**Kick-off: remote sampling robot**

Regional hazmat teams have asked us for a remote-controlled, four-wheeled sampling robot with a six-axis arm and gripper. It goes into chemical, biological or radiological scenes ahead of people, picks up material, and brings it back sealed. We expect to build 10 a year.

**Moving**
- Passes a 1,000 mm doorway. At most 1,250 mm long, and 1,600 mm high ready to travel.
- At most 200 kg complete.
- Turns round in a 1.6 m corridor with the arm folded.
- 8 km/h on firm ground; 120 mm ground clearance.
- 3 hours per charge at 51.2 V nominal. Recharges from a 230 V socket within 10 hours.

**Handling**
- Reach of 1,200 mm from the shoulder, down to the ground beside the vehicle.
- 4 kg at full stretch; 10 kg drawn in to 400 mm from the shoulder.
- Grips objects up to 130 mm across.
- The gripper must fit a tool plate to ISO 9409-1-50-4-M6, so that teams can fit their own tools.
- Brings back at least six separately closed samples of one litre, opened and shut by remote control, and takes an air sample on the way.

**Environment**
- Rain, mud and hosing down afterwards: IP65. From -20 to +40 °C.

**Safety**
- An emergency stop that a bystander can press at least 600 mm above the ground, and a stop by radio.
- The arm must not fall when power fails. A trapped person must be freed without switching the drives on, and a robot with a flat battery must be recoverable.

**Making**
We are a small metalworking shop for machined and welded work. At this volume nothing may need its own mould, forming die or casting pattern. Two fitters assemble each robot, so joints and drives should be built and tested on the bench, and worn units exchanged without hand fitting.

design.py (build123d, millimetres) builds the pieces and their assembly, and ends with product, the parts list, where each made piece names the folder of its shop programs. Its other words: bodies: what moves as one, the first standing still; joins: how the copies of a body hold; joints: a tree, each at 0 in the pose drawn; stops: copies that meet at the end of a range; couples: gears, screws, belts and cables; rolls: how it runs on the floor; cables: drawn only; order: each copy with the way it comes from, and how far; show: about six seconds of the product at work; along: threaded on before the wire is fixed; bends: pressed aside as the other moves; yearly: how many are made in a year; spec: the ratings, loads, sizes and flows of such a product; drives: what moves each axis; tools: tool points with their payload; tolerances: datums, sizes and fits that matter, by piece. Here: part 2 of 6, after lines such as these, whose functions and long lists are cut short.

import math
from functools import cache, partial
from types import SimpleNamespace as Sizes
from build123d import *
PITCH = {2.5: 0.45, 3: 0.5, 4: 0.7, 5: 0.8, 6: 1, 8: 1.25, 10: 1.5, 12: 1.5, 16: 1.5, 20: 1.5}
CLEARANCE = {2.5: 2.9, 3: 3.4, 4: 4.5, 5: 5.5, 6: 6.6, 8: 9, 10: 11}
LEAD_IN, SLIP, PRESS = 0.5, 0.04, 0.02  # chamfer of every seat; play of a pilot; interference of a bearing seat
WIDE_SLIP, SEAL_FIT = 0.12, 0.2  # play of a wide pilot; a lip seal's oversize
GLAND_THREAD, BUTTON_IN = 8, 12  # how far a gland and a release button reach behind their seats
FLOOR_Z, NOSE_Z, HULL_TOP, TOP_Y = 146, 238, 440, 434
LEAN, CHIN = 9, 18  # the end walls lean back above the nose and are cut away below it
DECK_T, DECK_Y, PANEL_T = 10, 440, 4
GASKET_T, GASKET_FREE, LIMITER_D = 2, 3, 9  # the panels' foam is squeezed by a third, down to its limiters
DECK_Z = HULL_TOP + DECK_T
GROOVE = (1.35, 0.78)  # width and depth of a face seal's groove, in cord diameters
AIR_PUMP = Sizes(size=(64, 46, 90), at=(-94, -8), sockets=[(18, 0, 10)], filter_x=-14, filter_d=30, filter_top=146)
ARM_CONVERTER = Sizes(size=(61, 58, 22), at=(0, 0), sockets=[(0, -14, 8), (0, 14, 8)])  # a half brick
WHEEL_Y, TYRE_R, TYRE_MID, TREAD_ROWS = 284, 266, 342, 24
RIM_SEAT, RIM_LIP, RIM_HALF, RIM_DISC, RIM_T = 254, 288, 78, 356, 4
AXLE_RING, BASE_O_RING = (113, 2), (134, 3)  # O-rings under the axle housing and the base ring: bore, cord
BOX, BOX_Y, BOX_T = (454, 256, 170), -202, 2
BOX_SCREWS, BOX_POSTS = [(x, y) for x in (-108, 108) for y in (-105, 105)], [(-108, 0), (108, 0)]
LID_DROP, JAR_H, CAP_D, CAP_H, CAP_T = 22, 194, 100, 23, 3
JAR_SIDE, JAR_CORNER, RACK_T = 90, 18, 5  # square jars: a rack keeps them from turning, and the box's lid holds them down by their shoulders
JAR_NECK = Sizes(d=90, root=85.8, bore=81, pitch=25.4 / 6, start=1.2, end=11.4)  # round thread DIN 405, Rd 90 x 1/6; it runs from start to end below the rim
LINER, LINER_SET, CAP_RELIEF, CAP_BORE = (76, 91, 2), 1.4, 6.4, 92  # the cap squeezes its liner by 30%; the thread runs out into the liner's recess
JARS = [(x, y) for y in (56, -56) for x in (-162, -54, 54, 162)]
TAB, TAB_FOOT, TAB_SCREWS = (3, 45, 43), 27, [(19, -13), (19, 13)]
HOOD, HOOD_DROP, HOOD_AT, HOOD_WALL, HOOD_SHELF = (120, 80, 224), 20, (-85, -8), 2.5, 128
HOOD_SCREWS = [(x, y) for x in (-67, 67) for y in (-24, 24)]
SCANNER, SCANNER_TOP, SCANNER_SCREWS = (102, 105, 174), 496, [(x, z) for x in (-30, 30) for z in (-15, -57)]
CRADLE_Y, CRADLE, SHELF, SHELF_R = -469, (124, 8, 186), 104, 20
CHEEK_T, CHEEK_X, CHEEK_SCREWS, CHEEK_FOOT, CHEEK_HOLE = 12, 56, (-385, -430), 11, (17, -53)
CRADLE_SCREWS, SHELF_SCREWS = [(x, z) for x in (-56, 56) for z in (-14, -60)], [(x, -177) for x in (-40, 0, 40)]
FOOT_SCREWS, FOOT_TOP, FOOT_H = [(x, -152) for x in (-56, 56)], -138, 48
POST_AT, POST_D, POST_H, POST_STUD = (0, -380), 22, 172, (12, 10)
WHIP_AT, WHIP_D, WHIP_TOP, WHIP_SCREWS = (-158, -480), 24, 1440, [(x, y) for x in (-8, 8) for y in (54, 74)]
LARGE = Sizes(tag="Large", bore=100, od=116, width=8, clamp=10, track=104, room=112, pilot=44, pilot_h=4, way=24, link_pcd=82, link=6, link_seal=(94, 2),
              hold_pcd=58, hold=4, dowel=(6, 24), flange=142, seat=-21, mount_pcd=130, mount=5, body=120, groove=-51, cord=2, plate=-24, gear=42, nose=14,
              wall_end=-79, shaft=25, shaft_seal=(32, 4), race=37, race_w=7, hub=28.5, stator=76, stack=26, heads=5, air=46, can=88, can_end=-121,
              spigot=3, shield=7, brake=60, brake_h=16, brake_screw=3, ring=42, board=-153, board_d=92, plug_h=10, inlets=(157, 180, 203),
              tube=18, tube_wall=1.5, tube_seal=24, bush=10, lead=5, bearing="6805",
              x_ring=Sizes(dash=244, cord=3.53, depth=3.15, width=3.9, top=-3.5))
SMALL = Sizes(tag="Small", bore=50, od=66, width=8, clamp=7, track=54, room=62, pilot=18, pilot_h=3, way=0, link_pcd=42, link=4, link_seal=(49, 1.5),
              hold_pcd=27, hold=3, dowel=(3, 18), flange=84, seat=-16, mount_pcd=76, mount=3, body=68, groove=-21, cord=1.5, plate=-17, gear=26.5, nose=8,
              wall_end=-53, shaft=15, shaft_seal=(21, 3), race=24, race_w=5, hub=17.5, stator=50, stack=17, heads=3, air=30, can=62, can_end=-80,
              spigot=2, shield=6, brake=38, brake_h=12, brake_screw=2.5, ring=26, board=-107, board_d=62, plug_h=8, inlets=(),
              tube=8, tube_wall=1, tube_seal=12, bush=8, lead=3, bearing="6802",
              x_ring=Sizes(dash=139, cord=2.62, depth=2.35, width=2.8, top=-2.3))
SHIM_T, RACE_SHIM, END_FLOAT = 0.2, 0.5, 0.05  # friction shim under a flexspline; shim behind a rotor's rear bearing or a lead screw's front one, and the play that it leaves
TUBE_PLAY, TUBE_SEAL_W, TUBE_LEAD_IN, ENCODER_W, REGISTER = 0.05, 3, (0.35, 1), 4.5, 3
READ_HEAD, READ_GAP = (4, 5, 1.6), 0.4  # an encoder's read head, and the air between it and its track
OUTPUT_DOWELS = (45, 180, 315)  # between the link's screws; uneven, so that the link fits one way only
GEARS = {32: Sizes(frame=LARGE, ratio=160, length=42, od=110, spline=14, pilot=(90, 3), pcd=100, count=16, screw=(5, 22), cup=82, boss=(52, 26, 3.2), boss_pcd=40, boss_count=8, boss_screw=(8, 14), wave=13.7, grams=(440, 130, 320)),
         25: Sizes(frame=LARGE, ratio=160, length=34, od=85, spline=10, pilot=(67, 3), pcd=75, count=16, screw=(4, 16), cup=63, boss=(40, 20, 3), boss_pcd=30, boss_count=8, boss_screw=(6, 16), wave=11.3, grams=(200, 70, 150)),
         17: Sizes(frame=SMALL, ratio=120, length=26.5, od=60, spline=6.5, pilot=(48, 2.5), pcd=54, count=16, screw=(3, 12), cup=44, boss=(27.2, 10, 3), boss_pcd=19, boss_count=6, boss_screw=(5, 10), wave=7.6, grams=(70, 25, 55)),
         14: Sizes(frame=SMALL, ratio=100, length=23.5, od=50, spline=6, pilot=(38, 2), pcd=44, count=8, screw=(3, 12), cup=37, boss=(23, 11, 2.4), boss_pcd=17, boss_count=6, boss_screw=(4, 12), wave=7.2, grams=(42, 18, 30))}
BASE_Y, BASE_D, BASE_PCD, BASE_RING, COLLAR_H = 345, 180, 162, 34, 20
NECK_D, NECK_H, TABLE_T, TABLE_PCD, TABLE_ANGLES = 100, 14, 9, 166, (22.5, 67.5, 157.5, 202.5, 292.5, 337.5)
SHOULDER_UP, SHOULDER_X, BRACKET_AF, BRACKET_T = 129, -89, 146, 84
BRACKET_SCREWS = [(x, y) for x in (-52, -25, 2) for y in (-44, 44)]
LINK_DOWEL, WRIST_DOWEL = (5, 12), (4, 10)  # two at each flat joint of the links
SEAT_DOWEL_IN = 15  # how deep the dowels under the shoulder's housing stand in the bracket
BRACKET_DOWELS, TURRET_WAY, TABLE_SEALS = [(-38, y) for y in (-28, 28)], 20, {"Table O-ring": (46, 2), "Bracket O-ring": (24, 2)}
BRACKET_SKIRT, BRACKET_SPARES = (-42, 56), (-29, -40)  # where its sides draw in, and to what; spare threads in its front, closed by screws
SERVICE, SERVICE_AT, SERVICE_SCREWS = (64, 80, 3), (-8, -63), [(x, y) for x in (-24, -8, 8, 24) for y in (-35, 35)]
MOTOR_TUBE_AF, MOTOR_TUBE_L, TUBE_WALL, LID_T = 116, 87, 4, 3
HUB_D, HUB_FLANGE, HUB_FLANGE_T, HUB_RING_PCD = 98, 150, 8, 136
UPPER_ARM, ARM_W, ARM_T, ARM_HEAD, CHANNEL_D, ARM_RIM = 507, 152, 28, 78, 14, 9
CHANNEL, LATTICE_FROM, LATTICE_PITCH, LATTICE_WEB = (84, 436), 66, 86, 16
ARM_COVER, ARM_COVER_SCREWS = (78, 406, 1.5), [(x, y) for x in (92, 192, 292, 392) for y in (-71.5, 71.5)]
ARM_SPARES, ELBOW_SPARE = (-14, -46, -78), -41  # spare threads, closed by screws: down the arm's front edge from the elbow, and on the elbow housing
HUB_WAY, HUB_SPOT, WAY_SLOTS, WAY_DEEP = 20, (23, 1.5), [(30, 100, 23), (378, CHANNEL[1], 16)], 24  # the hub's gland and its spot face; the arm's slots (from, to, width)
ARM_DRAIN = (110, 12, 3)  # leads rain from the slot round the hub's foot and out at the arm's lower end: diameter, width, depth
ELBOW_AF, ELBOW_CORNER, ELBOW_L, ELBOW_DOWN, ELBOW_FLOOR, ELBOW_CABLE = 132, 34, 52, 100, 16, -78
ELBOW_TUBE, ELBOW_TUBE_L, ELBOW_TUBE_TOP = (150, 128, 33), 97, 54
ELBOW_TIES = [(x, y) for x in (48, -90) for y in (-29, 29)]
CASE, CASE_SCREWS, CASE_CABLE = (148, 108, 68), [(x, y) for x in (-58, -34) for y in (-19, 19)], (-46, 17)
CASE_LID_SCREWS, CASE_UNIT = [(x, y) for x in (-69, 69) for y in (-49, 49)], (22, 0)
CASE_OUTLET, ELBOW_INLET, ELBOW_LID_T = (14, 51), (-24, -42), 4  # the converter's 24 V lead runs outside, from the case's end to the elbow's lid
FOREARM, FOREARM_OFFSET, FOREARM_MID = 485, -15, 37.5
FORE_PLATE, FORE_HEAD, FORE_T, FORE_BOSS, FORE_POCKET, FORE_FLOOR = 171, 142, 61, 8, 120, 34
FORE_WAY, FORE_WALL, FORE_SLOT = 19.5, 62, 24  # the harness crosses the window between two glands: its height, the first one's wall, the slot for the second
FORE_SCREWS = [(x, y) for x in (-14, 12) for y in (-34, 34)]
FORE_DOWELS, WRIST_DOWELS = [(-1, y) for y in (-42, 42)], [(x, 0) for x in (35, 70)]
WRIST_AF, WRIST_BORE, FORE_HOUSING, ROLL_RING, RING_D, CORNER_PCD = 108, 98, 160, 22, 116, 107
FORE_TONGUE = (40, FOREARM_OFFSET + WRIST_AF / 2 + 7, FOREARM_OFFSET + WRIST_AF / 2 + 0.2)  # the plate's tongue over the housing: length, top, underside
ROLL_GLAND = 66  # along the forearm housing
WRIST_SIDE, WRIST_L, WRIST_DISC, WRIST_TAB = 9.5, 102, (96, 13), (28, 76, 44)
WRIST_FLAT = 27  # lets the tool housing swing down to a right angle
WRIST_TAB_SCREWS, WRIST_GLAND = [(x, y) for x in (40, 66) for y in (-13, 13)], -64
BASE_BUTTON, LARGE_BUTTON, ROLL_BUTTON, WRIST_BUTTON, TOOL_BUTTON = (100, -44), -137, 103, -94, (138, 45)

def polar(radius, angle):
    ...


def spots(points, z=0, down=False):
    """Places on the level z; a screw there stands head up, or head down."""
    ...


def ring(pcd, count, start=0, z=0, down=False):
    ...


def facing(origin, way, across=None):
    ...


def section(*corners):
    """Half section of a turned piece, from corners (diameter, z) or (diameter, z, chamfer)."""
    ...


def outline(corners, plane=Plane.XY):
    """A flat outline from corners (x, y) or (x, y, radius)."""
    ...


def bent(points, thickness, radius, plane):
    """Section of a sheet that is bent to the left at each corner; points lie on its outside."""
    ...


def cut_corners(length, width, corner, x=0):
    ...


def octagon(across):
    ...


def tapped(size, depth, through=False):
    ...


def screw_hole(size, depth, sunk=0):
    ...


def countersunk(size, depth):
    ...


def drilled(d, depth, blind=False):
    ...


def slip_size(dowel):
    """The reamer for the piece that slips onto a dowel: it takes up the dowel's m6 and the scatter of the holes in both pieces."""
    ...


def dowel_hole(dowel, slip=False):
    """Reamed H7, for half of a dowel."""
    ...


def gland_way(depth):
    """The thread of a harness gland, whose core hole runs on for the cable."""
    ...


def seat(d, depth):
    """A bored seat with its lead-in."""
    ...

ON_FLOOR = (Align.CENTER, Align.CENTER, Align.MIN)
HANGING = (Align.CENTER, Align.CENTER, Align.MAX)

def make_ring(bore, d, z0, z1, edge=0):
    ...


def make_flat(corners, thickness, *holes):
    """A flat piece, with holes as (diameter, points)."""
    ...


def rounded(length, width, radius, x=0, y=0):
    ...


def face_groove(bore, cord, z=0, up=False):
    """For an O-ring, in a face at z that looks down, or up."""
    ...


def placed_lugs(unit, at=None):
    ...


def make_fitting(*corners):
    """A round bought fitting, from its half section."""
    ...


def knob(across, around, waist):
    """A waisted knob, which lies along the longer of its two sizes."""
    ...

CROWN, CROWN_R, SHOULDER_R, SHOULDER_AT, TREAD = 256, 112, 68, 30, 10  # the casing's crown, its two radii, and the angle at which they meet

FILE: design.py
# Knobs: angle from the crown, part of a row by which they are set round, outline (across, round the tyre, waist), height
KNOBS = [(11, 0, (20, 38, 13), 9), (25, 0.5, (24, 38, 16), 9), (50, 0, (44, 34, 25), 6), (57, 0.5, (23, 27, 14), 5), (76, 0, (13, 42, 9), 3)]
HOLLOW_KNOB, RIM_GUARD = (57, 0.6, 2), (149, 8, RIM_HALF + 4)  # the ring of knobs that are hollow, the hollow's share and its depth; the rib round the rim's lip: radius, width, top


def casing(angle, out=0):
    """Radius and width of the tyre's casing, where its normal leans that far from the crown."""
    first, rest = min(angle, SHOULDER_AT), Vector(polar(SHOULDER_R + out, angle))
    at = Vector(CROWN - CROWN_R, 0) + Vector(polar(CROWN_R - SHOULDER_R, first)) + rest
    return at.X, at.Y


def make_tyre():
    """21 x 7-10, with a centre rib, and five rings of knobs and a rim guard to each side."""
    with BuildPart() as piece:
        with BuildSketch(Plane.XZ.shift_origin((0, 0, TYRE_MID))):
            for wall, mode in ((0, Mode.ADD), (7, Mode.SUBTRACT)):
                with BuildLine():
                    bead = (RIM_LIP / 2 - 4, RIM_HALF - 8 - wall * 1.5)
                    ThreePointArc(casing(0, -wall), casing(SHOULDER_AT / 2, -wall), casing(SHOULDER_AT, -wall))
                    ThreePointArc(casing(SHOULDER_AT, -wall), casing(60, -wall), casing(90, -wall))
                    side = TangentArc(casing(90, -wall), (RIM_LIP / 2 + 0.5, RIM_HALF - 4 - wall * 1.5), tangent=(-1, 0))
                    Polyline(side @ 1, bead, (RIM_SEAT / 2, bead[1]), (RIM_SEAT / 2, 0))
                    mirror(about=Plane.XZ)
                make_face(mode=mode)
            with Locations((CROWN - 3, 0)):
                Rectangle(TREAD + 3, 13, align=(Align.MIN, Align.CENTER))
            guard_r, guard_w, guard_top = RIM_GUARD
            for side in (-1, 1):
                with Locations(Location((guard_r, side * guard_top), 90 - 90 * side)):
                    Trapezoid(guard_w, 8, 75, align=(Align.CENTER, Align.MAX))
        revolve(axis=Axis.Z)
        knobs = []
        for angle, part, size, height in KNOBS:
            for side in (-1, 1):
                r, w = casing(angle, height)
                normal = polar(1, side * angle)
                top = Plane((r, 0, TYRE_MID + side * w), x_dir=(-normal[1], 0, normal[0]), z_dir=(normal[0], 0, normal[1]))
                one = Solid.extrude(outline(knob(*size), top).face(), top.z_dir * -(height + 6))
                if angle == HOLLOW_KNOB[0]:
                    one = one.cut(Solid.extrude(outline(knob(*[HOLLOW_KNOB[1] * s for s in size]), top).face(), top.z_dir * -HOLLOW_KNOB[2]))
                knobs += [one.rotate(Axis.Z, (row + part + (side > 0) / 2) * 360 / TREAD_ROWS) for row in range(TREAD_ROWS)]
        add(knobs)
    return piece.part


# ---------------------------------------------------------------- deck box and jars
def make_folded_tray(length, width, height, *holes):
    """A tray of sheet with four walls folded up; the long walls lap the short ones."""
    t, bend = BOX_T, 2 * BOX_T
    with BuildPart() as piece:
        for span, run, plane, lap in ((width, length, Plane.YZ, 0), (length, width, Plane.XZ, t + 0.2)):
            extrude(bent([(-span / 2, height), (-span / 2, 0), (span / 2, 0), (span / 2, height)], t, t, plane), run / 2 - bend - t, both=True)
            with BuildSketch(plane):
                with Locations(*[(side * (span - t) / 2, bend + t) for side in (-1, 1)]):
                    Rectangle(t, height - bend - t, align=(Align.CENTER, Align.MIN))
            extrude(amount=run / 2 - lap, both=True)
        for d, points in holes:
            with Locations(*spots(points, t)):
                drilled(d, t)
    return piece.part


def make_box():
    return make_folded_tray(*BOX, (CLEARANCE[4], BOX_SCREWS), (CLEARANCE[5], BOX_POSTS))


def make_box_lid():
    return make_folded_tray(BOX[0] + 4 * BOX_T, BOX[1] + 4 * BOX_T, LID_DROP, (CAP_D + 1, JARS), (CLEARANCE[5], BOX_POSTS))


def make_jar_rack():
    with BuildPart() as piece:
        add(make_flat(rounded(BOX[0] - 5 * BOX_T, BOX[1] - 12 * BOX_T, 20), RACK_T, (CLEARANCE[4], BOX_SCREWS), (14, BOX_POSTS)))
        with BuildSketch():
            with Locations(*JARS):
                RectangleRounded(JAR_SIDE + 1, JAR_SIDE + 1, JAR_CORNER + 0.5)
        extrude(amount=RACK_T, mode=Mode.SUBTRACT)
    return piece.part


def make_jar():
    """Its collar is centred in the box's lid, and its shoulder lies under it."""
    n, shoulder, wall = JAR_NECK, BOX[2] - BOX_T - 0.3, 1.5
    with BuildPart() as piece:
        extrude(outline(rounded(JAR_SIDE, JAR_SIDE, JAR_CORNER)), shoulder, dir=(0, 0, 1))
        chamfer(piece.edges().group_by(Axis.Z)[0], 1)
        revolve(section((0, shoulder - wall), (CAP_D, shoulder - wall), (CAP_D, shoulder + 3, 1), (n.root, shoulder + 3), (n.root, JAR_H - n.end), (n.d, JAR_H - n.end), (n.d, JAR_H - n.start, 1),
                        (n.root, JAR_H - n.start), (n.root, JAR_H), (0, JAR_H)), Axis.Z)
        extrude(outline(rounded(JAR_SIDE - 2 * wall, JAR_SIDE - 2 * wall, JAR_CORNER - wall), Plane.XY.offset(2)), shoulder - wall - 2, dir=(0, 0, 1), mode=Mode.SUBTRACT)
        with Locations((0, 0, JAR_H)):
            drilled(n.bore, JAR_H - shoulder + wall)
    return piece.part


CAP_THREAD = LINER_SET + JAR_NECK.end - CAP_RELIEF  # its length


def make_jar_cap():
    """Screws on by a turn and a half, with about 2 N m; its skirt finds the jar's neck. It shuts only as it meets the liner, so it traps no air."""
    recess, d, low = LINER[1] + 0.2, JAR_NECK.d, -CAP_RELIEF - CAP_THREAD
    with BuildPart() as piece:
        revolve(section((0, 0), (recess, 0), (recess, -CAP_RELIEF), (d, -CAP_RELIEF), (d, low), (CAP_BORE, low), (CAP_BORE, CAP_T - CAP_H, 2.5),
                        (CAP_D, CAP_T - CAP_H, 1), (CAP_D, CAP_T, 1.5), (0, CAP_T)), Axis.Z)
        with Locations(*spots(TAB_SCREWS, CAP_T)):
            screw_hole(4, CAP_T)
    return piece.part


def make_jar_tab():
    t, width, height = TAB
    with BuildPart() as piece:
        extrude(bent([(-t / 2, height), (-t / 2, 0), (TAB_FOOT, 0)], t, 4, Plane.XZ), width / 2, both=True)
        with Locations(*spots(TAB_SCREWS, t)):
            screw_hole(4, t)
    return piece.part


def make_hood():
    """Air comes in above the shelf, through which the pump's filter stands, and leaves below it."""
    width, depth, height = HOOD
    with BuildPart() as piece:
        for wall, mode in ((0, Mode.ADD), (HOOD_WALL, Mode.SUBTRACT)):
            y, z = depth / 2 - wall, height - wall
            extrude(outline([(-y, 0), (y, 0), (y, z, 4 - wall), (0, z - HOOD_DROP / 4, 30 - wall), (-y, z - HOOD_DROP, 4 - wall)], Plane.YZ), width / 2 - wall, both=True, mode=mode)
        with BuildSketch(Plane.XY.offset(HOOD_SHELF)):
            Rectangle(width - 2, depth - 2)
            with Locations((AIR_PUMP.at[0] + AIR_PUMP.filter_x - HOOD_AT[0], 0)):
                Circle(AIR_PUMP.filter_d / 2 + 0.5, mode=Mode.SUBTRACT)
        extrude(amount=HOOD_WALL)
        with BuildSketch():
            RectangleRounded(width + 28, depth - 14, 6)
            Rectangle(width - 2, depth, mode=Mode.SUBTRACT)
        extrude(amount=5)
        with Locations(*spots(HOOD_SCREWS, 5)):
            screw_hole(4, 5)
        with BuildSketch(Plane.XZ.offset(-depth / 2)):
            with Locations(*[(0, z) for z in (2, 24, 36, 156, 168, 180, 192)]):
                SlotOverall(84, 5)  # drain, air outlet and air inlet
        extrude(amount=3, mode=Mode.SUBTRACT)
    return piece.part


# ---------------------------------------------------------------- scanner and antennas: the cradle's origin is the top of its back face
def on_cradle(points, y, way):
    return [facing((x, y, z), (0, way, 0)) for x, z in points]


def make_cradle_back():
    """Lies flat: its y is the cradle's z."""
    width, t, height = CRADLE
    return make_flat([(x, y - height / 2, r) for x, y, r in rounded(width, height, 2)], t, (CLEARANCE[5], SCANNER_SCREWS + SHELF_SCREWS), (CLEARANCE[4], CRADLE_SCREWS + FOOT_SCREWS))


def make_cradle_shelf():
    t, z = CRADLE[1], -CRADLE[2]
    with BuildPart() as piece:
        extrude(outline([(-t, z), (-t, z + t + SHELF_R), (-t - 2, z + t + SHELF_R), (-t - 2, z + t, SHELF_R - 1), (-t - SHELF, z + t), (-t - SHELF, z)], Plane.YZ), CRADLE[0] / 2 - 12, both=True)
        with Locations(*on_cradle([(x, z) for x, z in SHELF_SCREWS], -t, 1)):
            tapped(5, 7.5)
    return piece.part


def make_cradle_foot():
    """A wedge that bears on the front panel."""
    def reach(z):
        return -CRADLE_Y - TOP_Y - (HULL_TOP - SCANNER_TOP - z) * math.tan(math.radians(LEAN)) - (GASKET_T + PANEL_T) / math.cos(math.radians(LEAN))
    top, low = FOOT_TOP, FOOT_TOP - FOOT_H
    with BuildPart() as piece:
        extrude(outline([(0, low), (reach(low), low), (reach(top), top), (0, top)], Plane.YZ), CHEEK_T / 2, both=True)
        with Locations(*on_cradle([(0, FOOT_SCREWS[0][1])], 0, -1)):
            tapped(4, 9.2)
    return piece.part


CHEEK_STEP = 24


def make_scanner_cheek():
    deck, edge = DECK_Z - SCANNER_TOP, -DECK_Y - CRADLE_Y
    with BuildPart() as piece:
        extrude(outline([(0, 0), (0, -82), (8, -82), (edge - 4, deck - 8), (edge - 4, deck, 3.5), (104, deck), (104, deck + CHEEK_STEP), (52, deck + CHEEK_STEP, 3.5), (52, 0)], Plane.YZ), CHEEK_T / 2, both=True)
        with Locations(*spots([(0, y - CRADLE_Y) for y in CHEEK_SCREWS])):
            screw_hole(5, -deck, sunk=-deck - CHEEK_FOOT)
        with Locations(*on_cradle([(0, z) for x, z in CRADLE_SCREWS if x > 0], 0, -1)):
            tapped(4, 10)
        with Locations(facing((CHEEK_T / 2, *CHEEK_HOLE), (1, 0, 0))):
            drilled(5.5, CHEEK_T)
    return piece.part


SCANNER_PLUGS, SCANNER_BODY, SCANNER_AXIS = [(-42, -22), (-8, -22)], 72, -54.5
SCANNER_SLOPE, SCANNER_DISPLAY, SCANNER_SOCKET = (24, 30), (28, 18, 2, 20, 17), (-4, 15)  # its sloping front, with the display and the capped service socket


def make_scanner():
    """Hangs upside down; its back is on y = 0."""
    width, depth, height = SCANNER
    with BuildPart() as piece:
        extrude(outline([(width / 2, 0, 3), (-width / 2, 0, 3), (-width / 2, -depth, 30), (width / 2, -depth, 30)]), SCANNER_BODY, dir=(0, 0, -1))
        chamfer(piece.edges().group_by(Axis.Z)[-1], 2)
        back, down = SCANNER_SLOPE
        extrude(outline([(-depth, 0), (-depth, -down), (back - depth, 0)], Plane.YZ), width / 2, both=True, mode=Mode.SUBTRACT)
        slope = facing((0, -depth, -down), (0, -down, back), (1, 0, 0))
        extrude(outline(rounded(*SCANNER_DISPLAY), Plane(slope)), -0.8, mode=Mode.SUBTRACT)
        with Locations(slope * Pos(*SCANNER_SOCKET)):
            drilled(12, 2)
            Cylinder(4.5, 4)
        with Locations(*on_cradle(SCANNER_SCREWS, 0, 1)):
            drilled(5, 10)
    return piece.part


def make_scanner_window():
    """Collar, window and end cap."""
    width, depth, height = SCANNER
    top, low = -SCANNER_BODY - 24, -height
    with BuildPart() as piece:
        extrude(outline(rounded(width - 1, depth - 3, 34, y=0.5), Plane.XY.offset(-SCANNER_BODY)), -SCANNER_BODY - top, dir=(0, 0, -1))
        chamfer(piece.edges().group_by(Axis.Z)[0], 2)
        revolve(section((0, top), (94, top), (84, low + 24), (96, low + 24, 1), (96, low + 2, 3), (0, low + 2)), Axis.Z)
        with Locations(facing((0, 1.5 - depth / 2, -SCANNER_BODY - 8), (0, -1, 0))):
            Cylinder(3.5, 2)
    return piece.part


POST_THREAD = 15.875  # 5/8-11 UNC, the survey antenna mount


def make_antenna_post():
    stud, length = POST_STUD
    with BuildPart() as piece:
        revolve(section((0, -length), (stud, -length, 1), (stud, -3), (stud - 2.4, -3), (stud - 2.4, 0), (POST_D, 0, LEAD_IN), (POST_D, POST_H, LEAD_IN), (12.6, POST_H), (12.6, POST_H + 4),
                        (POST_THREAD, POST_H + 4), (POST_THREAD, POST_H + 20, 1.6), (0, POST_H + 20)), Axis.Z)
    return piece.part


GNSS_NECK, GNSS_PLUG = 45, (44, 52)


def make_satellite_antenna():
    with BuildPart() as piece:
        with BuildSketch(Plane.XY.offset(GNSS_NECK)):
            RectangleRounded(78, 78, 12)
        extrude(amount=44)
        fillet(piece.edges().group_by(Axis.Z)[-1], 9)
        revolve(section((0, 24), (POST_THREAD, 24), (POST_THREAD, 0), (34, 0, 1), (34, 21), (44, 23), (44, 34), (66, GNSS_NECK), (0, GNSS_NECK)), Axis.Z)
        with Locations(facing((GNSS_PLUG[0] - 6, -14, GNSS_PLUG[1]), (1, 0, 0))):
            Cylinder(6, 8, align=ON_FLOOR)
    return piece.part


WHIP_HEAD, WHIP_TONGUE = 20, 7


def make_whip_bracket():
    with BuildPart() as piece:
        with BuildSketch() as plan:
            Circle(20)
            add(outline([(15, 0), (15, WHIP_SCREWS[1][1] + 9, 3), (-15, WHIP_SCREWS[1][1] + 9, 3), (-15, 0)]))
            fillet([v for v in plan.vertices() if abs(math.hypot(v.X, v.Y) - 20) < 0.01 and v.Y > 1], 12)
        extrude(amount=WHIP_TONGUE)
        Cylinder(19.5, WHIP_HEAD - WHIP_TONGUE, align=HANGING)
        with Locations((0, 0, WHIP_TONGUE)):
            tapped(20, WHIP_HEAD, through=True)
        with Locations(*spots(WHIP_SCREWS, WHIP_TONGUE)):
            screw_hole(5, WHIP_TONGUE)
    return piece.part


# ---------------------------------------------------------------- arm joints
def link_ring(j, z=0, down=False):
    return ring(j.link_pcd, 8, 22.5, z, down)


def mount_ring(j, z=0, down=False):
    return ring(j.mount_pcd, 8, 22.5, z, down)


def spline_ring(g, z):
    return ring(g.pcd, g.count, 0, z)


def boss_ring(g, z, down=False):
    return ring(g.boss_pcd, g.boss_count, 0, z, down)


def dowel_ring(j, z=0, down=False):
    """The dowels that carry a joint's torque from the output flange, through the inner clamp, into the link."""
    return spots([polar(j.link_pcd / 2, angle) for angle in OUTPUT_DOWELS], z, down)


def seat_dowels(z):
    """Those that carry the shoulder's torque from its housing into the bracket."""
    return ring(LARGE.mount_pcd, 2, 45, z)


def takes_output(j):
    """A link's pilot recess and its reamed dowel holes, in its face z = 0."""
    with Locations(*spots([(0, 0)], down=True)):
        seat(j.pilot, j.pilot_h + 0.5)
    with Locations(*dowel_ring(j, down=True)):
        drilled(slip_size(j.dowel), j.dowel_out + 1.5, blind=True)


def joint_levels(j):
    """Works out the levels that follow from a joint's sizes."""
    j.race_end = -j.clamp - j.width
    j.front = -j.clamp - 1.5
    j.dowel_out = (j.dowel[1] - j.clamp - 2) / 2
    j.floor = j.plate - SHIM_T - j.gear
    j.seal_top = j.floor - 0.6
    j.shaft_top = j.floor + j.nose
    j.tube_seal_at = j.shaft_top + 1.2
    j.stack_top = j.wall_end - 1 - j.heads
    j.stack_end = j.stack_top - j.stack
    j.rear_race = j.can_end + j.spigot
    j.race_stop = j.rear_race - j.race_w - END_FLOAT - RACE_SHIM
    j.back = j.can_end - j.shield
    j.brake_end = j.back - j.brake_h
    j.shaft_end = j.board + READ_HEAD[2] + READ_GAP
    j.tube_end = j.shaft_end - 0.5 - ENCODER_W
    j.post_pcd, j.lead_r, j.brake_pcd = j.can - 6, j.stator / 2 - 1.5 - j.lead / 2, j.brake - 6
    j.brake_plug, j.release_plug = polar(j.brake / 2 - 2.5, 130), (0, j.brake / 2 + 5.5)
    j.flat = j.shaft / 2 - 1.3
    j.race_seat = j.race - PRESS * 0.75  # N7
    j.x_groove = j.track + 2 * j.x_ring.depth

for frame in (LARGE, SMALL):
    joint_levels(frame)
for gear in GEARS.values():
    gear.cup_end = gear.frame.floor + gear.length
    gear.body_end = gear.frame.wall_end if gear.od > gear.frame.can else gear.frame.floor - 4


def make_joint_housing(size):
    """The circular spline is screwed to its floor. Behind that lie the input seal, the rotor's front bearing and the stator."""
    g = GEARS[size]
    j, (d, length) = g.frame, g.screw
    body, groove, wide = j.body - (WIDE_SLIP if j is LARGE else SLIP), j.body - 1.6 * j.cord, GROOVE[0] * j.cord
    split, rebate, (seal, seal_w) = j.od + 2 * wide, j.front - GROOVE[1] * j.cord, j.shaft_seal
    with BuildPart() as piece:
        revolve(section((j.od, rebate, 0.3), (split, rebate), (split, j.front), (j.flange, j.front, LEAD_IN), (j.flange, j.seat, LEAD_IN), (body, j.seat), (body, j.groove), (groove, j.groove), (groove, j.groove - wide), (body, j.groove - wide),
                        (body, g.body_end, 1), (j.can, g.body_end), (j.can, j.can_end, LEAD_IN), (j.stator, j.can_end, LEAD_IN), (j.stator, j.stack_top), (j.stator - 2, j.stack_top), (j.stator - 2, j.wall_end),
                        (j.race_seat, j.wall_end, LEAD_IN), (j.race_seat, j.wall_end + j.race_w), (seal - 2, j.wall_end + j.race_w), (seal - 2, j.seal_top - seal_w), (seal, j.seal_top - seal_w), (seal, j.seal_top, 0.3),
                        (g.cup + 1, j.seal_top), (g.cup + 1, j.floor), (g.od, j.floor), (g.od, j.floor + REGISTER, LEAD_IN), (j.room, j.floor + REGISTER), (j.room, j.race_end), (j.od, j.race_end)), Axis.Z)
        with Locations(*mount_ring(j, j.front)):
            screw_hole(j.mount, j.front - j.seat)
        with Locations(*ring(j.mount_pcd, 2, 0, j.front)):
            tapped(j.mount, j.front - j.seat, through=True)
        if size == 32:
            with Locations(*seat_dowels(j.front)):
                drilled(slip_size(j.dowel), j.front - j.seat)
        with Locations(*spline_ring(g, j.floor)):
            tapped(d, length - g.spline + 1.6 * PITCH[d])
        with Locations(*ring(j.post_pcd, 4, 45, j.can_end, down=True)):
            tapped(3, 8)
    return piece.part


def make_outer_clamp(j):
    """Holds the output's X-ring. On fitting, both clamps are skimmed to nip their ring of the output bearing by 0.03; drawn flush"""
    lip, relief, top, low = j.track + 0.4, 0.5 - j.clamp, j.x_ring.top, j.x_ring.top - j.x_ring.width
    with BuildPart() as piece:
        revolve(section((lip, -1, 0.3), (j.flange, -1, LEAD_IN), (j.flange, j.front, LEAD_IN), (j.od, j.front, 0.3), (j.od, -j.clamp), (j.room, -j.clamp), (j.room, relief), (lip, relief, 0.3),
                        (lip, low), (j.x_groove, low), (j.x_groove, top), (lip, top)), Axis.Z)
        with Locations(*mount_ring(j, -1), *ring(j.mount_pcd, 2, 0, -1)):
            screw_hole(j.mount, -1 - j.front, sunk=j.mount)
    return piece.part


def make_x_ring(j):
    """Its four lips are drawn free, into track and groove."""
    x = j.x_ring
    middle, z, a = (j.track + j.x_groove) / 2, x.top - x.width / 2, x.cord / 2
    quarter = [(0.72, 0), (1, 0.5), (1, 0.8), (0.8, 1), (0.5, 1)]
    lobes = [p for turn in ((1, 0), (0, 1), (-1, 0), (0, -1)) for u, v in quarter for p in [(u * turn[0] - v * turn[1], u * turn[1] + v * turn[0])]]
    return make_fitting(*[(middle + 2 * a * u, z + a * v) for u, v in lobes])


def make_inner_clamp(j):
    pilot, bore = j.pilot - SLIP, j.bore - SLIP
    middle = [(j.way, -j.clamp - 2, LEAD_IN), (j.way, j.pilot_h, 2)] if j.way else [(0, -j.clamp - 2), (0, j.pilot_h)]
    with BuildPart() as piece:
        revolve(section(*middle, (pilot, j.pilot_h, LEAD_IN), (pilot, 0), (j.track, 0, LEAD_IN), (j.track, -j.clamp, 0.3), (bore, -j.clamp), (bore, -j.clamp - 2, LEAD_IN)), Axis.Z)
        face_groove(*j.link_seal, up=True)
        with Locations(*link_ring(j)):
            screw_hole(j.link, j.clamp + 2)
        with Locations(*ring(j.hold_pcd, 2, 90)):
            screw_hole(j.hold, j.clamp + 2, sunk=j.hold + 1)
        with Locations(*dowel_ring(j)):
            drilled(slip_size(j.dowel), j.clamp + 2)
    return piece.part


def make_output_flange(size):
    """Its spigot centres the flexspline, whose boss is screwed to its back."""
    g = GEARS[size]
    j, top, face = g.frame, -g.frame.clamp - 2, g.cup_end + SHIM_T
    way, spigot = j.tube - 2 * j.tube_wall, g.boss[1] - SLIP
    boss = [(g.boss[0], j.plate), (g.boss[0], face, 0.3)] if g.length < j.gear else []
    with BuildPart() as piece:
        revolve(section((way, top, LEAD_IN), (j.bore, top, LEAD_IN), (j.bore, j.race_end), (j.track, j.race_end), (j.track, j.plate, LEAD_IN), *boss,
                        (spigot, face), (spigot, face - 2, 0.3), (j.tube, face - 2, 0.3), (j.tube, top - 3), (way, top - 3)), Axis.Z)
        with Locations(*link_ring(j, top)):
            tapped(j.link, top - j.plate, through=True)
        with Locations(*ring(j.hold_pcd, 2, 90, top)):
            tapped(j.hold, top - j.plate, through=True)
        with Locations(*dowel_ring(j, top)):
            drilled(j.dowel[0], j.dowel_out + 1.5, blind=True)
        with Locations(*boss_ring(g, top)):
            tapped(g.boss_screw[0], top - face, through=True)
    return piece.part


def make_rotor_shaft(j):
    """Its shoulders hold it between the two bearings; a bush in its tail steadies the cable tube."""
    end, seat_d, bore, bush = j.shaft - 1 - SLIP, j.shaft + PRESS / 2, j.tube + 1, j.tube + 2
    with BuildPart() as piece:
        revolve(section((bore, j.shaft_top), (end, j.shaft_top, LEAD_IN), (end, j.floor), (seat_d, j.floor, 0.3), (seat_d, j.wall_end), (j.hub - SLIP, j.wall_end, 0.3), (j.hub - SLIP, j.stack_end), (j.hub + 3, j.stack_end),
                        (j.hub + 3, j.stack_end - 2), (j.hub, j.stack_end - 2), (j.hub, j.rear_race), (seat_d, j.rear_race), (seat_d, j.back - 1, 0.3), (end, j.back - 1), (end, j.shaft_end, LEAD_IN),
                        (bush, j.shaft_end, 0.3), (bush, j.shaft_end + j.bush), (bore, j.shaft_end + j.bush)), Axis.Z)
        for z0, z1 in ((j.floor, j.shaft_top), (j.shaft_end, j.back - 1)):
            with Locations((0, j.flat, z0)):
                Box(j.shaft, 3, z1 - z0, align=(Align.CENTER, Align.MIN, Align.MIN), mode=Mode.SUBTRACT)
    return piece.part


def make_end_shield(j):
    """Its shoulder takes the wave generator's push, through the rear bearing and a shim; the housing's shoulder takes the pull."""
    with BuildPart() as piece:
        revolve(section((j.race + PRESS, j.rear_race, LEAD_IN), (j.stator - SLIP, j.rear_race, LEAD_IN), (j.stator - SLIP, j.can_end), (j.can, j.can_end, 0.3), (j.can, j.back, 0.3), (j.race - 4, j.back), (j.race - 4, j.race_stop), (j.race + PRESS, j.race_stop)), Axis.Z)
        with Locations(*ring(j.post_pcd, 4, 45, j.back, down=True)):
            screw_hole(3, j.shield)
        with Locations(*ring(j.brake_pcd, 3, 60, j.back, down=True)):
            tapped(j.brake_screw, j.shield + j.spigot, through=True)
        with Locations((j.lead_r, 0, j.rear_race)):
            drilled(j.lead + 1.2, j.shield + j.spigot)
    return piece.part


def make_friction_shim(size):
    g = GEARS[size]
    with BuildPart() as piece:
        add(make_ring(g.boss[1] + 0.1, g.boss[0], g.cup_end, g.cup_end + SHIM_T))
        with Locations(*boss_ring(g, g.cup_end + SHIM_T)):
            drilled(g.boss_screw[0] + 0.3, SHIM_T)
    return piece.part


def make_cable_tube(j):
    """Its tapered end opens the lip of its seal."""
    bore, d, top, (drop, taper) = j.tube - 2 * j.tube_wall, j.tube - TUBE_PLAY, -j.clamp - 5, TUBE_LEAD_IN
    return make_fitting((bore, j.tube_end), (d - 2 * drop, j.tube_end), (d, j.tube_end + taper), (d, top), (bore, top))


def make_keyed(j, *corners):
    """A bought hub whose bore has the flat of the rotor shaft."""
    z0, z1 = min(c[1] for c in corners), max(c[1] for c in corners)
    with BuildPart() as piece:
        revolve(section((0, corners[0][1]), *corners, (0, corners[-1][1])), Axis.Z)
        with BuildSketch(Plane.XY.offset(z0)):
            Circle((j.shaft - 1) / 2)
            with Locations((0, j.flat + 0.02)):
                Rectangle(j.shaft, 3, align=(Align.CENTER, Align.MIN), mode=Mode.SUBTRACT)
        extrude(amount=z1 - z0, mode=Mode.SUBTRACT)
    return piece.part


def make_wave_generator(size):
    """Rigid, on a hub that is bored for the hollow shaft and for the cable tube's seal."""
    g = GEARS[size]
    j, d, hub = g.frame, g.cup - 1.4, g.frame.shaft + 5
    web, top = j.shaft_top + 0.2, j.tube_seal_at + TUBE_SEAL_W
    with BuildPart() as piece:
        add(make_keyed(j, (d, j.floor, 0.3), (d, j.floor + g.wave, 0.3), (hub, j.floor + g.wave), (hub, web)))
        revolve(section((j.tube + 1, web), (hub, web), (hub, top, 0.3), (j.tube_seal, top, 0.3), (j.tube_seal, j.tube_seal_at), (j.tube + 1, j.tube_seal_at)), Axis.Z)
    return piece.part


def make_flexspline(size):
    """Boss, thin diaphragm and cup."""
    g = GEARS[size]
    (boss, bore, t), z, mouth = g.boss, g.cup_end, g.frame.floor
    with BuildPart() as piece:
        revolve(section((bore, z), (boss, z), (boss, z - 1.2), (g.cup, z - 1.2), (g.cup, mouth), (g.cup - 1.2, mouth), (g.cup - 1.2, z - 1.8), (boss, z - 1.8), (boss, z - t), (bore, z - t)), Axis.Z)
        with Locations(*boss_ring(g, z)):
            screw_hole(g.boss_screw[0], t)
    return piece.part


def make_circular_spline(size):
    g = GEARS[size]
    low, top, (pilot, pilot_h) = g.frame.floor, g.frame.floor + g.spline, g.pilot
    with BuildPart() as piece:
        revolve(section((g.cup + 0.2, low), (g.od - SLIP, low, 0.3), (g.od - SLIP, top, 0.3), (pilot, top), (pilot, top + pilot_h), (g.cup + 0.2, top + pilot_h)), Axis.Z)
        with Locations(*spline_ring(g, top)):
            screw_hole(g.screw[0], g.spline)
    return piece.part


def make_stator(j):
    top, end, d, head = j.stack_top, j.stack_end, j.stator - SLIP, j.stator - 3
    return make_fitting((j.air, top), (j.air + 3, top), (j.air + 3, top + j.heads, 1), (head, top + j.heads, 1), (head, top), (d, top), (d, end), (head, end), (head, end - j.heads, 1), (j.air + 3, end - j.heads, 1), (j.air + 3, end), (j.air, end))


def make_brake(j):
    with BuildPart() as piece:
        revolve(section((j.shaft + 5, j.back), (j.brake, j.back, LEAD_IN), (j.brake, j.brake_end, LEAD_IN), (j.shaft + 5, j.brake_end), (j.shaft + 5, j.back - 5.2), (j.brake - 11, j.back - 5.2), (j.brake - 11, j.back - 1.8), (j.shaft + 5, j.back - 1.8)), Axis.Z)
        with Locations(*ring(j.brake_pcd, 3, 60, j.back)):
            screw_hole(j.brake_screw, j.brake_h)
    return piece.part


def make_brake_disc(j):
    """Floats along the shaft's flat."""
    return make_keyed(j, (j.shaft + 4.6, j.brake_end + 1), (j.shaft + 4.6, j.back - 5), (j.brake - 12, j.back - 5), (j.brake - 12, j.back - 2), (j.shaft + 4.6, j.back - 2), (j.shaft + 4.6, j.back - 1))


RING_SCREW = (2.5, 4)


def ring_screw(j, on_rotor, radius):
    """A place on the axis of an encoder ring's set screw."""
    return facing((0, radius, (j.shaft_end if on_rotor else j.tube_end) + ENCODER_W / 2), (0, 1, 0))


def ring_radius(j, on_rotor):
    return (j.ring if on_rotor else j.tube + 8) / 2


def make_encoder_ring(j, on_rotor):
    """A hub with a set screw, and the magnetic track on its back; it comes off for a change of brake or grease."""
    r = ring_radius(j, on_rotor)
    with BuildPart() as piece:
        add(make_keyed(j, (2 * r, j.shaft_end), (2 * r, j.shaft_end + ENCODER_W)) if on_rotor else make_ring(j.tube - TUBE_PLAY + 0.02, 2 * r, j.tube_end, j.tube_end + ENCODER_W))
        with Locations(ring_screw(j, on_rotor, r)):
            drilled(RING_SCREW[0], r - j.tube / 2 + 1)
    return piece.part


BOARD_T, PLUG_H, PLUG_L = 1.6, 5, 16


def plug_r(j):
    return j.board_d / 2 - 7


def inlet_r(j):
    return j.board_d / 2 - 4


def make_servo_drive(j):
    """Round drive with sockets for motor, brake and release button. The harness is plugged and clamped flat on its back, and on a large drive arrives at the front.

    Each read head faces the track on its ring's back: the motor's from the board's front, the output's from a bridge on the board's back.
    """
    back, (deep, wide, thick), hole = j.board - BOARD_T, READ_HEAD, j.tube / 2 + 4.5
    face, reach = j.tube_end - READ_GAP, ring_radius(j, False) - deep + 0.5
    with BuildPart() as piece:
        revolve(section((2 * hole, j.board), (j.board_d, j.board), (j.board_d, back), (2 * hole, back)), Axis.Z)
        with Locations(*[facing((*at, j.board), UP, (*at, 0)) for at in ((j.lead_r, 0), j.brake_plug, j.release_plug)]):
            Box(5, 6, 3, align=ON_FLOOR)
        with Locations((deep / 2 - ring_radius(j, True), 0, j.board)):
            Box(deep, wide, thick, align=ON_FLOOR)
        bridge = [(reach, face), (hole + 0.5, face), (hole + 0.5, back), (hole + deep, back), (hole + deep, face - thick), (reach, face - thick)]
        extrude(outline(bridge, Plane.XZ.rotated((0, 0, 225))), wide / 2, both=True)
        for angle in j.inlets:
            with Locations(Rot(0, 0, angle) * Pos(inlet_r(j), 0, j.board)):
                Box(8, 12, PLUG_H, align=ON_FLOOR)
        with Locations((0, -plug_r(j), back)):
            Box(PLUG_L, 10, j.plug_h, align=HANGING)
        with Locations(*ring(j.post_pcd, 4, 45, j.board)):
            drilled(3.2, BOARD_T)
    return piece.part


def make_o_ring(bore, cord):
    with BuildPart() as piece:
        Torus((bore + cord) / 2, cord / 2)
    return piece.part


def make_ball_ring(bore, d, width, outer, rows=1):
    split = bore + 0.3 * (d - bore) + 0.1 * outer
    race = [(split, 0), *[(split + rise * (d - bore), (row + part) * width / rows) for row in range(rows) for rise, part in ((0, 0.25), (0.16, 0.5), (0, 0.75))], (split, width)]
    return make_fitting(*race, *[(d, z, 0.3) if outer else (bore, z, 0.15) for z in (width, 0)])


def make_roller_ring(j, outer):
    mid, top, low = (j.bore + j.od) / 2, -j.clamp, j.race_end
    gap = 0.05 if outer else -0.05
    d = j.od if outer else j.bore
    return make_fitting((d, top, 0.3), (mid + gap, top), (mid + gap, top - 2), (mid + gap + 4, (top + low) / 2), (mid + gap, low + 2), (mid + gap, low), (d, low, 0.3))


# ---------------------------------------------------------------- base and shoulder
def make_base_ring():
    with BuildPart() as piece:
        revolve(section((LARGE.body, 0, LEAD_IN), (BASE_D, 0, 1), (BASE_D, BASE_RING, LEAD_IN), (LARGE.body, BASE_RING, 1)), Axis.Z)
        face_groove(*BASE_O_RING)
        with Locations(*ring(BASE_PCD, 8, 22.5, BASE_RING)):
            screw_hole(8, BASE_RING)
        with Locations(*mount_ring(LARGE, BASE_RING)):
            tapped(LARGE.mount, 13)
    return piece.part


def make_base_collar():
    with BuildPart() as piece:
        revolve(section((LARGE.flange + 0.4, 0, LEAD_IN), (BASE_D, 0, LEAD_IN), (BASE_D, COLLAR_H, 1), (LARGE.flange + 0.4, COLLAR_H, LEAD_IN)), Axis.Z)
        with Locations(*ring(BASE_PCD, 8, 22.5, COLLAR_H)):
            screw_hole(8, COLLAR_H, sunk=9)
    return piece.part


TABLE_TOP = NECK_H + TABLE_T
TABLE_SCREWS = [polar(TABLE_PCD / 2, a) for a in TABLE_ANGLES]


def make_turntable_hub():
    with BuildPart() as piece:
        revolve(section((LARGE.way, 0), (NECK_D, 0, LEAD_IN), (NECK_D, NECK_H), (BASE_D, NECK_H, 1), (BASE_D, TABLE_TOP, LEAD_IN), (40 - SLIP, TABLE_TOP), (40 - SLIP, TABLE_TOP + 3, LEAD_IN), (LARGE.way, TABLE_TOP + 3, 1)), Axis.Z)
        takes_output(LARGE)
        with Locations(*link_ring(LARGE, TABLE_TOP)):
            screw_hole(LARGE.link, TABLE_TOP, sunk=TABLE_TOP - 14)
        with Locations(*spots(TABLE_SCREWS, TABLE_TOP)):
            tapped(6, TABLE_T, through=True)
    return piece.part


def make_turntable():
    with BuildPart() as piece:
        revolve(section((40, 0, LEAD_IN), (BASE_D, 0, LEAD_IN), (BASE_D, TABLE_T, 1), (TURRET_WAY, TABLE_T, LEAD_IN), (TURRET_WAY, 3.5, 1), (40, 3.5)), Axis.Z)
        face_groove(*TABLE_SEALS["Table O-ring"])
        face_groove(*TABLE_SEALS["Bracket O-ring"], TABLE_T, up=True)
        with Locations(*spots(TABLE_SCREWS, TABLE_T)):
            screw_hole(6, TABLE_T)
        with Locations(*spots(BRACKET_SCREWS, down=True)):
            countersunk(6, TABLE_T)
        with Locations(*spots(BRACKET_DOWELS, TABLE_T)):
            drilled(LINK_DOWEL[0], TABLE_T)
    return piece.part


BRACKET_FOOT = SHOULDER_UP - TABLE_TOP - TABLE_T
BRACKET_BACK, BRACKET_SEAT_L = LARGE.seat - BRACKET_T, LARGE.seat - GEARS[32].body_end + 1
MOTOR_TIES = [polar(MOTOR_TUBE_AF / 2 + 0.5, a) for a in (22.5, 112.5, 202.5, 292.5)]
BRACKET_DOWELS_AT = [facing((-BRACKET_FOOT, y, SHOULDER_X - x), (-1, 0, 0)) for x, y in BRACKET_DOWELS]
SHOULDER_BUTTON_AT = facing((0, MOTOR_TUBE_AF / 2, LARGE_BUTTON - BRACKET_BACK), (0, 1, 0))
SERVICE_FACE = facing((SERVICE_AT[0], -BRACKET_AF / 2, SERVICE_AT[1]), (0, -1, 0), (1, 0, 0))
SKIRT = [(BRACKET_SKIRT[0], BRACKET_AF / 2), (-BRACKET_FOOT, BRACKET_SKIRT[1])]
DOWN_SKIRT = Vector(SKIRT[1][0] - SKIRT[0][0], SKIRT[0][1] - SKIRT[1][1]).normalized()
BRACKET_SPARES_AT = [facing(Vector(SKIRT[0][0], -SKIRT[0][1], z) + DOWN_SKIRT * 16, DOWN_SKIRT.rotate(Axis.Z, 90)) for z in BRACKET_SPARES]


def make_shoulder_bracket():
    """On the shoulder's axis: x is up, z points to the upper arm."""
    with BuildPart() as piece:
        extrude(outline(softened(octagon(BRACKET_AF)[7:] + octagon(BRACKET_AF)[:3] + SKIRT + [(x, -y) for x, y in SKIRT[::-1]]), Plane.XY.offset(LARGE.seat)), BRACKET_T, dir=(0, 0, -1))
        with Locations((0, 0, LARGE.seat)):
            seat(LARGE.body, BRACKET_SEAT_L)
            drilled(MOTOR_TUBE_AF - 2 * TUBE_WALL, BRACKET_T)
        with Locations(*mount_ring(LARGE, LARGE.seat)):
            tapped(LARGE.mount, 13)
        with Locations(*seat_dowels(LARGE.seat)):
            drilled(LARGE.dowel[0], SEAT_DOWEL_IN + 1.5, blind=True)
        with Locations(*spots(MOTOR_TIES, BRACKET_BACK, down=True)):
            tapped(4, 12)
        with Locations(*[facing((-BRACKET_FOOT, y, SHOULDER_X - x), (-1, 0, 0)) for x, y in BRACKET_SCREWS]):
            tapped(6, 14)
        with Locations(*BRACKET_DOWELS_AT):
            dowel_hole(LINK_DOWEL, slip=True)
        with Locations(facing((-BRACKET_FOOT, 0, SHOULDER_X), (-1, 0, 0))):
            drilled(TURRET_WAY + 2, BRACKET_FOOT - 48)  # harness
        with Locations(SERVICE_FACE):
            with Locations((0, -20)):
                drilled(18, 26)
            with Locations(*spots(SERVICE_SCREWS)):
                tapped(3, 7)
        with Locations(*BRACKET_SPARES_AT):
            tapped(4, 7.5)
    return piece.part


def make_service_cover():
    return make_flat(rounded(*SERVICE[:2], 4), SERVICE[2], (CLEARANCE[3], SERVICE_SCREWS))


def softened(corners, radius=3):
    return [(*c, radius) for c in corners]


def make_motor_tube():
    with BuildPart() as piece:
        extrude(outline(softened(octagon(MOTOR_TUBE_AF))), MOTOR_TUBE_L, dir=(0, 0, -1))
        drilled(MOTOR_TUBE_AF - 2 * TUBE_WALL, MOTOR_TUBE_L)
        with Locations(*spots(MOTOR_TIES)):
            screw_hole(4, MOTOR_TUBE_L)
        with Locations(SHOULDER_BUTTON_AT):
            tapped(12, TUBE_WALL + 2, through=True)
    return piece.part


def make_motor_lid():
    return make_flat(softened(octagon(MOTOR_TUBE_AF + 2)), LID_T, (CLEARANCE[4], MOTOR_TIES))


HUB_GLAND = facing((HUB_D / 2 - HUB_SPOT[1], 0, HUB_WAY), (1, 0, 0))


def make_shoulder_hub():
    top = HUB_FLANGE_T + ARM_T
    with BuildPart() as piece:
        revolve(section((0, top - 5), (38, top - 5), (38, 0), (HUB_FLANGE, 0, LEAD_IN), (HUB_FLANGE, HUB_FLANGE_T, LEAD_IN), (HUB_D - WIDE_SLIP, HUB_FLANGE_T), (HUB_D - WIDE_SLIP, top, 1), (0, top)), Axis.Z)
        takes_output(LARGE)
        with Locations(*link_ring(LARGE, top)):
            screw_hole(LARGE.link, top, sunk=12)
        with Locations(*ring(HUB_RING_PCD, 12, 15, HUB_FLANGE_T)):
            tapped(5, HUB_FLANGE_T, through=True)
        with Locations(HUB_GLAND * Pos(0, 0, HUB_SPOT[1])):
            drilled(*HUB_SPOT)
        with Locations(HUB_GLAND):
            gland_way(HUB_D / 2 - 14)
    return piece.part


# ---------------------------------------------------------------- upper arm and elbow: x runs up the arm, z outward
ARM_SPARES_AT = [facing((UPPER_ARM + x, -ARM_W / 2, ARM_T - 7), (0, -1, 0)) for x in ARM_SPARES]


def make_upper_arm():
    half, inner = ARM_W / 2, ARM_W / 2 - ARM_RIM
    head = [(UPPER_ARM + x, y) for x, y in ((0, -half), polar(ARM_HEAD, -45), polar(ARM_HEAD, 0), polar(ARM_HEAD, 45), (0, half))]
    with BuildPart() as piece:
        extrude(outline(softened(head + octagon(ARM_W)[3:7], 4)), ARM_T, dir=(0, 0, 1))
        with BuildSketch():
            with Locations((sum(CHANNEL) / 2, 0)):
                RectangleRounded(CHANNEL[1] - CHANNEL[0], 2 * inner, 12)
        extrude(amount=CHANNEL_D, mode=Mode.SUBTRACT)
        for x0, x1, width in WAY_SLOTS:
            extrude(outline(rounded(x1 - x0, width, 7, (x0 + x1) / 2)), WAY_DEEP, dir=(0, 0, 1), mode=Mode.SUBTRACT)
        with BuildSketch():
            Circle(ARM_DRAIN[0] / 2)
            Rectangle(ARM_W, ARM_DRAIN[1], align=(Align.MAX, Align.CENTER))
        extrude(amount=ARM_DRAIN[2], mode=Mode.SUBTRACT)
        step, reach = LATTICE_PITCH, LATTICE_PITCH / 2 - LATTICE_WEB * 0.75
        for k in range(4):
            x = LATTICE_FROM + (k + 0.5) * step
            windows = [[(x - reach, 0, 4.5), (x, -reach, 4.5), (x + reach, 0, 4.5), (x, reach, 4.5)]] if k else [rounded(36, 40, 4.5, x - 4)]
            windows += [[(x + step / 2 - reach - 8, side * (inner - 2), 4.5), (x + step / 2, side * (inner - reach - 16), 4.5), (x + step / 2 + reach + 8, side * (inner - 2), 4.5)] for side in (-1, 1) if k < 3]
            windows += [[(x - 68, side * (inner - 2), 4.5), (x - 37, side * (inner - 32), 4.5), (x - 6, side * (inner - 2), 4.5)] for side in (-1, 1) if k == 0]
            for corners in windows:
                extrude(outline(corners), ARM_T, dir=(0, 0, 1), mode=Mode.SUBTRACT)
        with Locations(*spots([(0, 0)], ARM_DRAIN[2], down=True)):
            seat(HUB_D, ARM_T)
        with Locations(*ring(HUB_RING_PCD, 12, 15, ARM_T)):
            screw_hole(5, ARM_T, sunk=9)
        with Locations((UPPER_ARM, 0, ARM_T)):
            seat(LARGE.body, ARM_T)
            with Locations(*mount_ring(LARGE)):
                screw_hole(LARGE.mount, ARM_T)
        with Locations(*spots(ARM_COVER_SCREWS, down=True)):
            tapped(3, 8)
        with Locations(*ARM_SPARES_AT):
            tapped(4, 7.5)
    return piece.part


def make_arm_cover():
    x0, x1, t = ARM_COVER
    return make_flat(rounded(x1 - x0, ARM_W, 3, (x0 + x1) / 2), t, (CLEARANCE[3], ARM_COVER_SCREWS))


ELBOW_SEAT_L = LARGE.seat - ARM_T - GEARS[25].body_end + 1
ELBOW_MID = ELBOW_TUBE_TOP - ELBOW_TUBE[0] / 2
CASE_FACE = facing((-ELBOW_DOWN, 0, -CASE[0] / 2 - 2), (-1, 0, 0), (0, 0, -1))
CASE_OUTLET_AT = facing((CASE[0] / 2, *CASE_OUTLET), (1, 0, 0), (0, 0, -1))
ELBOW_BUTTON_AT = facing((0, ELBOW_TUBE[1] / 2, LARGE_BUTTON - LARGE.seat + ARM_T + ELBOW_L), (0, 1, 0))
ELBOW_SPARE_AT = facing(((ELBOW_AF - ELBOW_CORNER) / 2, (ELBOW_CORNER - ELBOW_AF) / 2, ELBOW_SPARE), (1, -1, 0))


def elbow_room(z):
    with BuildSketch(Plane.XY.offset(z)) as room:
        with Locations((ELBOW_MID, 0)):
            SlotOverall(ELBOW_TUBE[0] - 2 * TUBE_WALL, ELBOW_TUBE[1] - 2 * TUBE_WALL)
    return room.sketch


def make_elbow_housing():
    length = ELBOW_AF / 2 + ELBOW_DOWN
    with BuildPart() as piece:
        extrude(outline(softened(cut_corners(length, ELBOW_AF, ELBOW_CORNER, ELBOW_AF / 2 - length / 2))), ELBOW_L, dir=(0, 0, -1))
        extrude(elbow_room(-ELBOW_FLOOR), ELBOW_L, dir=(0, 0, -1), mode=Mode.SUBTRACT)
        seat(LARGE.body, ELBOW_SEAT_L)
        with Locations(*mount_ring(LARGE)):
            tapped(LARGE.mount, 12)
        with Locations((ELBOW_CABLE, 0)):
            drilled(20, ELBOW_FLOOR - GLAND_THREAD - 1)  # harness
            tapped(16, ELBOW_FLOOR, through=True)
        with Locations(*spots(ELBOW_TIES, -ELBOW_L, down=True)):
            tapped(5, 13)
        with Locations(CASE_FACE):
            with Locations(*spots(CASE_SCREWS)):
                tapped(4, 8.1)
            with Locations(CASE_CABLE):
                drilled(14, 14)
        with Locations(ELBOW_SPARE_AT):
            tapped(4, 7.5)
    return piece.part


def make_elbow_tube():
    with BuildPart() as piece:
        extrude(outline(softened(cut_corners(*ELBOW_TUBE, ELBOW_MID))), ELBOW_TUBE_L, dir=(0, 0, -1))
        extrude(elbow_room(0), ELBOW_TUBE_L, dir=(0, 0, -1), mode=Mode.SUBTRACT)
        with Locations(*spots(ELBOW_TIES)):
            screw_hole(5, ELBOW_TUBE_L)
        with Locations(ELBOW_BUTTON_AT):
            tapped(12, TUBE_WALL + 4, through=True)
    return piece.part


def make_elbow_lid():
    return make_flat(softened(cut_corners(*ELBOW_TUBE, ELBOW_MID)), ELBOW_LID_T, (CLEARANCE[5], ELBOW_TIES), (12, [ELBOW_INLET]))


CASE_FLOOR = 5


def make_converter_case():
    with BuildPart() as piece:
        extrude(outline(rounded(*CASE[:2], 3)), CASE[2], dir=(0, 0, 1))
        extrude(outline(rounded(CASE[0] - 2 * CASE_FLOOR, CASE[1] - 6, 17), Plane.XY.offset(CASE_FLOOR)), CASE[2], dir=(0, 0, 1), mode=Mode.SUBTRACT)
        with Locations(*spots(CASE_SCREWS, CASE_FLOOR)):
            screw_hole(4, CASE_FLOOR)
        with Locations((*CASE_CABLE, CASE_FLOOR)):
            drilled(14, CASE_FLOOR)
        with Locations(*spots(placed_lugs(ARM_CONVERTER, CASE_UNIT), CASE_FLOOR)):
            tapped(4, CASE_FLOOR, through=True)
        with Locations(*spots(CASE_LID_SCREWS, CASE[2])):
            tapped(3, 9)
        with Locations(CASE_OUTLET_AT):
            tapped(12, CASE_FLOOR, through=True)
    return piece.part


def make_case_lid():
    return make_flat(rounded(*CASE[:2], 3), LID_T, (CLEARANCE[3], CASE_LID_SCREWS))


# ---------------------------------------------------------------- forearm: x runs down the forearm, z outward
FORE_END = facing((FORE_PLATE, FOREARM_OFFSET, FOREARM_MID), (1, 0, 0), (0, 0, 1))
FORE_CABLE, FORE_GLAND = (FORE_WAY - FOREARM_MID, FOREARM_OFFSET), facing((FORE_WALL, 0, FORE_WAY), (1, 0, 0))


def make_forearm_plate():
    (tongue, top, underside), low, r = FORE_TONGUE, FOREARM_OFFSET - WRIST_AF / 2, FORE_HEAD / 2
    with BuildPart() as piece:
        with BuildSketch(Plane.XY.offset(FORE_BOSS)):
            with BuildLine():
                head = CenterArc((0, 0), r, 82, 188)
                Polyline(head @ 1, (FORE_PLATE, low), (FORE_PLATE, underside), (FORE_PLATE + tongue, underside), (FORE_PLATE + tongue, top), (FORE_PLATE, top), head @ 0)
            make_face()
        extrude(amount=FORE_T - FORE_BOSS)
        Cylinder(LARGE.track / 2, FORE_BOSS, align=ON_FLOOR)
        with Locations((0, 0, FORE_T)):
            seat(FORE_POCKET, FORE_T - FORE_FLOOR)
        extrude(outline([(74, -30, 7), (74, 36, 7), (FORE_PLATE - 22, 26, 7), (FORE_PLATE - 22, -44, 7)], Plane.XY.offset(FORE_BOSS)), FORE_T, dir=(0, 0, 1), mode=Mode.SUBTRACT)
        with BuildSketch(Plane.XY.offset(FORE_BOSS)):
            add(outline([(FORE_WALL, -61, 9), (FORE_WALL, 54, 9), (FORE_PLATE - 22, 41, 9), (FORE_PLATE - 22, -61, 9)]))
            with Locations((FORE_PLATE, 0)):
                Rectangle(2 * FORE_SLOT, FORE_SLOT)
        extrude(amount=FORE_FLOOR - FORE_BOSS - 3, mode=Mode.SUBTRACT)
        with Locations(*spots([(0, 0)], down=True)):
            drilled(38, FORE_FLOOR - 4)  # harness
        takes_output(LARGE)
        with Locations(*link_ring(LARGE, FORE_FLOOR)):
            screw_hole(LARGE.link, FORE_FLOOR, sunk=5)
        with Locations(FORE_END):
            with Locations(*spots(FORE_SCREWS)):
                tapped(6, 14)
            with Locations(*FORE_DOWELS):
                dowel_hole(LINK_DOWEL)
        with Locations(FORE_GLAND):
            gland_way(FORE_WALL - 14)
    return piece.part


FORE_BASE = 10
ROLL_GLAND_AT, ROLL_BUTTON_AT = (facing((0, WRIST_AF / 2, z), (0, 1, 0)) for z in (ROLL_GLAND, ROLL_BUTTON))

def make_forearm_housing():
    """z runs along the forearm, x outward."""
    with BuildPart() as piece:
        extrude(outline(softened(octagon(WRIST_AF))), FORE_HOUSING, dir=(0, 0, 1))
        with Locations((0, 0, FORE_HOUSING)):
            seat(WRIST_BORE, FORE_HOUSING - FORE_BASE)
        with Locations(*ring(CORNER_PCD, 8, 22.5, FORE_HOUSING)):
            tapped(4, 11)
        with Locations(*spots(FORE_SCREWS, FORE_BASE)):
            screw_hole(6, FORE_BASE)
        with Locations(*spots(FORE_DOWELS, FORE_BASE)):
            drilled(slip_size(LINK_DOWEL), FORE_BASE)
        with Locations((*FORE_CABLE, FORE_BASE)):
            tapped(16, FORE_BASE, through=True)
        with Locations(ROLL_GLAND_AT):
            tapped(16, 7, through=True)
        with Locations(ROLL_BUTTON_AT):
            tapped(12, 7, through=True)
    return piece.part


def make_roll_ring():
    with BuildPart() as piece:
        revolve(section((SMALL.body, ROLL_RING, 1), (RING_D, ROLL_RING, LEAD_IN), (RING_D, 0, LEAD_IN), (WRIST_BORE - WIDE_SLIP, 0), (WRIST_BORE - WIDE_SLIP, -3, LEAD_IN), (90, -3), (90, 7), (SMALL.body, 7)), Axis.Z)
        with Locations(*ring(CORNER_PCD, 8, 22.5, ROLL_RING)):
            screw_hole(4, ROLL_RING, sunk=5)
        with Locations(*mount_ring(SMALL, ROLL_RING)):
            tapped(SMALL.mount, 10)
    return piece.part


# ---------------------------------------------------------------- wrist
ROLL_FACE = FORE_PLATE + FORE_HOUSING + ROLL_RING - SMALL.seat
TAB_TOP = FOREARM - ROLL_FACE - WRIST_AF / 2


def make_wrist_bracket():
    d, t = WRIST_DISC
    x0, x1, width = WRIST_TAB
    with BuildPart() as piece:
        with BuildSketch() as plan:
            Circle(d / 2)
            with Locations((0, WRIST_FLAT)):
                Rectangle(d, d, align=(Align.CENTER, Align.MIN), mode=Mode.SUBTRACT)
            add(outline([(0, -width / 2), (x1, -width / 2, 4), (x1, WRIST_FLAT, 4), (0, WRIST_FLAT)]))
            fillet([v for v in plan.vertices() if abs(math.hypot(v.X, v.Y) - d / 2) < 0.01 and abs(v.Y + width / 2) < 0.01], 12)
        extrude(amount=t)
        extrude(outline(rounded(x1 - x0, width, 4, (x0 + x1) / 2)), TAB_TOP, dir=(0, 0, 1))
        takes_output(SMALL)
        with Locations(*link_ring(SMALL, t)):
            screw_hole(SMALL.link, t, sunk=t - 10)
        with Locations(*spots(WRIST_TAB_SCREWS, down=True)):
            screw_hole(5, TAB_TOP, sunk=TAB_TOP - 12)
        with Locations(*spots(WRIST_DOWELS, TAB_TOP)):
            dowel_hole(WRIST_DOWEL)
    return piece.part


WRIST_BACK = SMALL.seat - WRIST_L
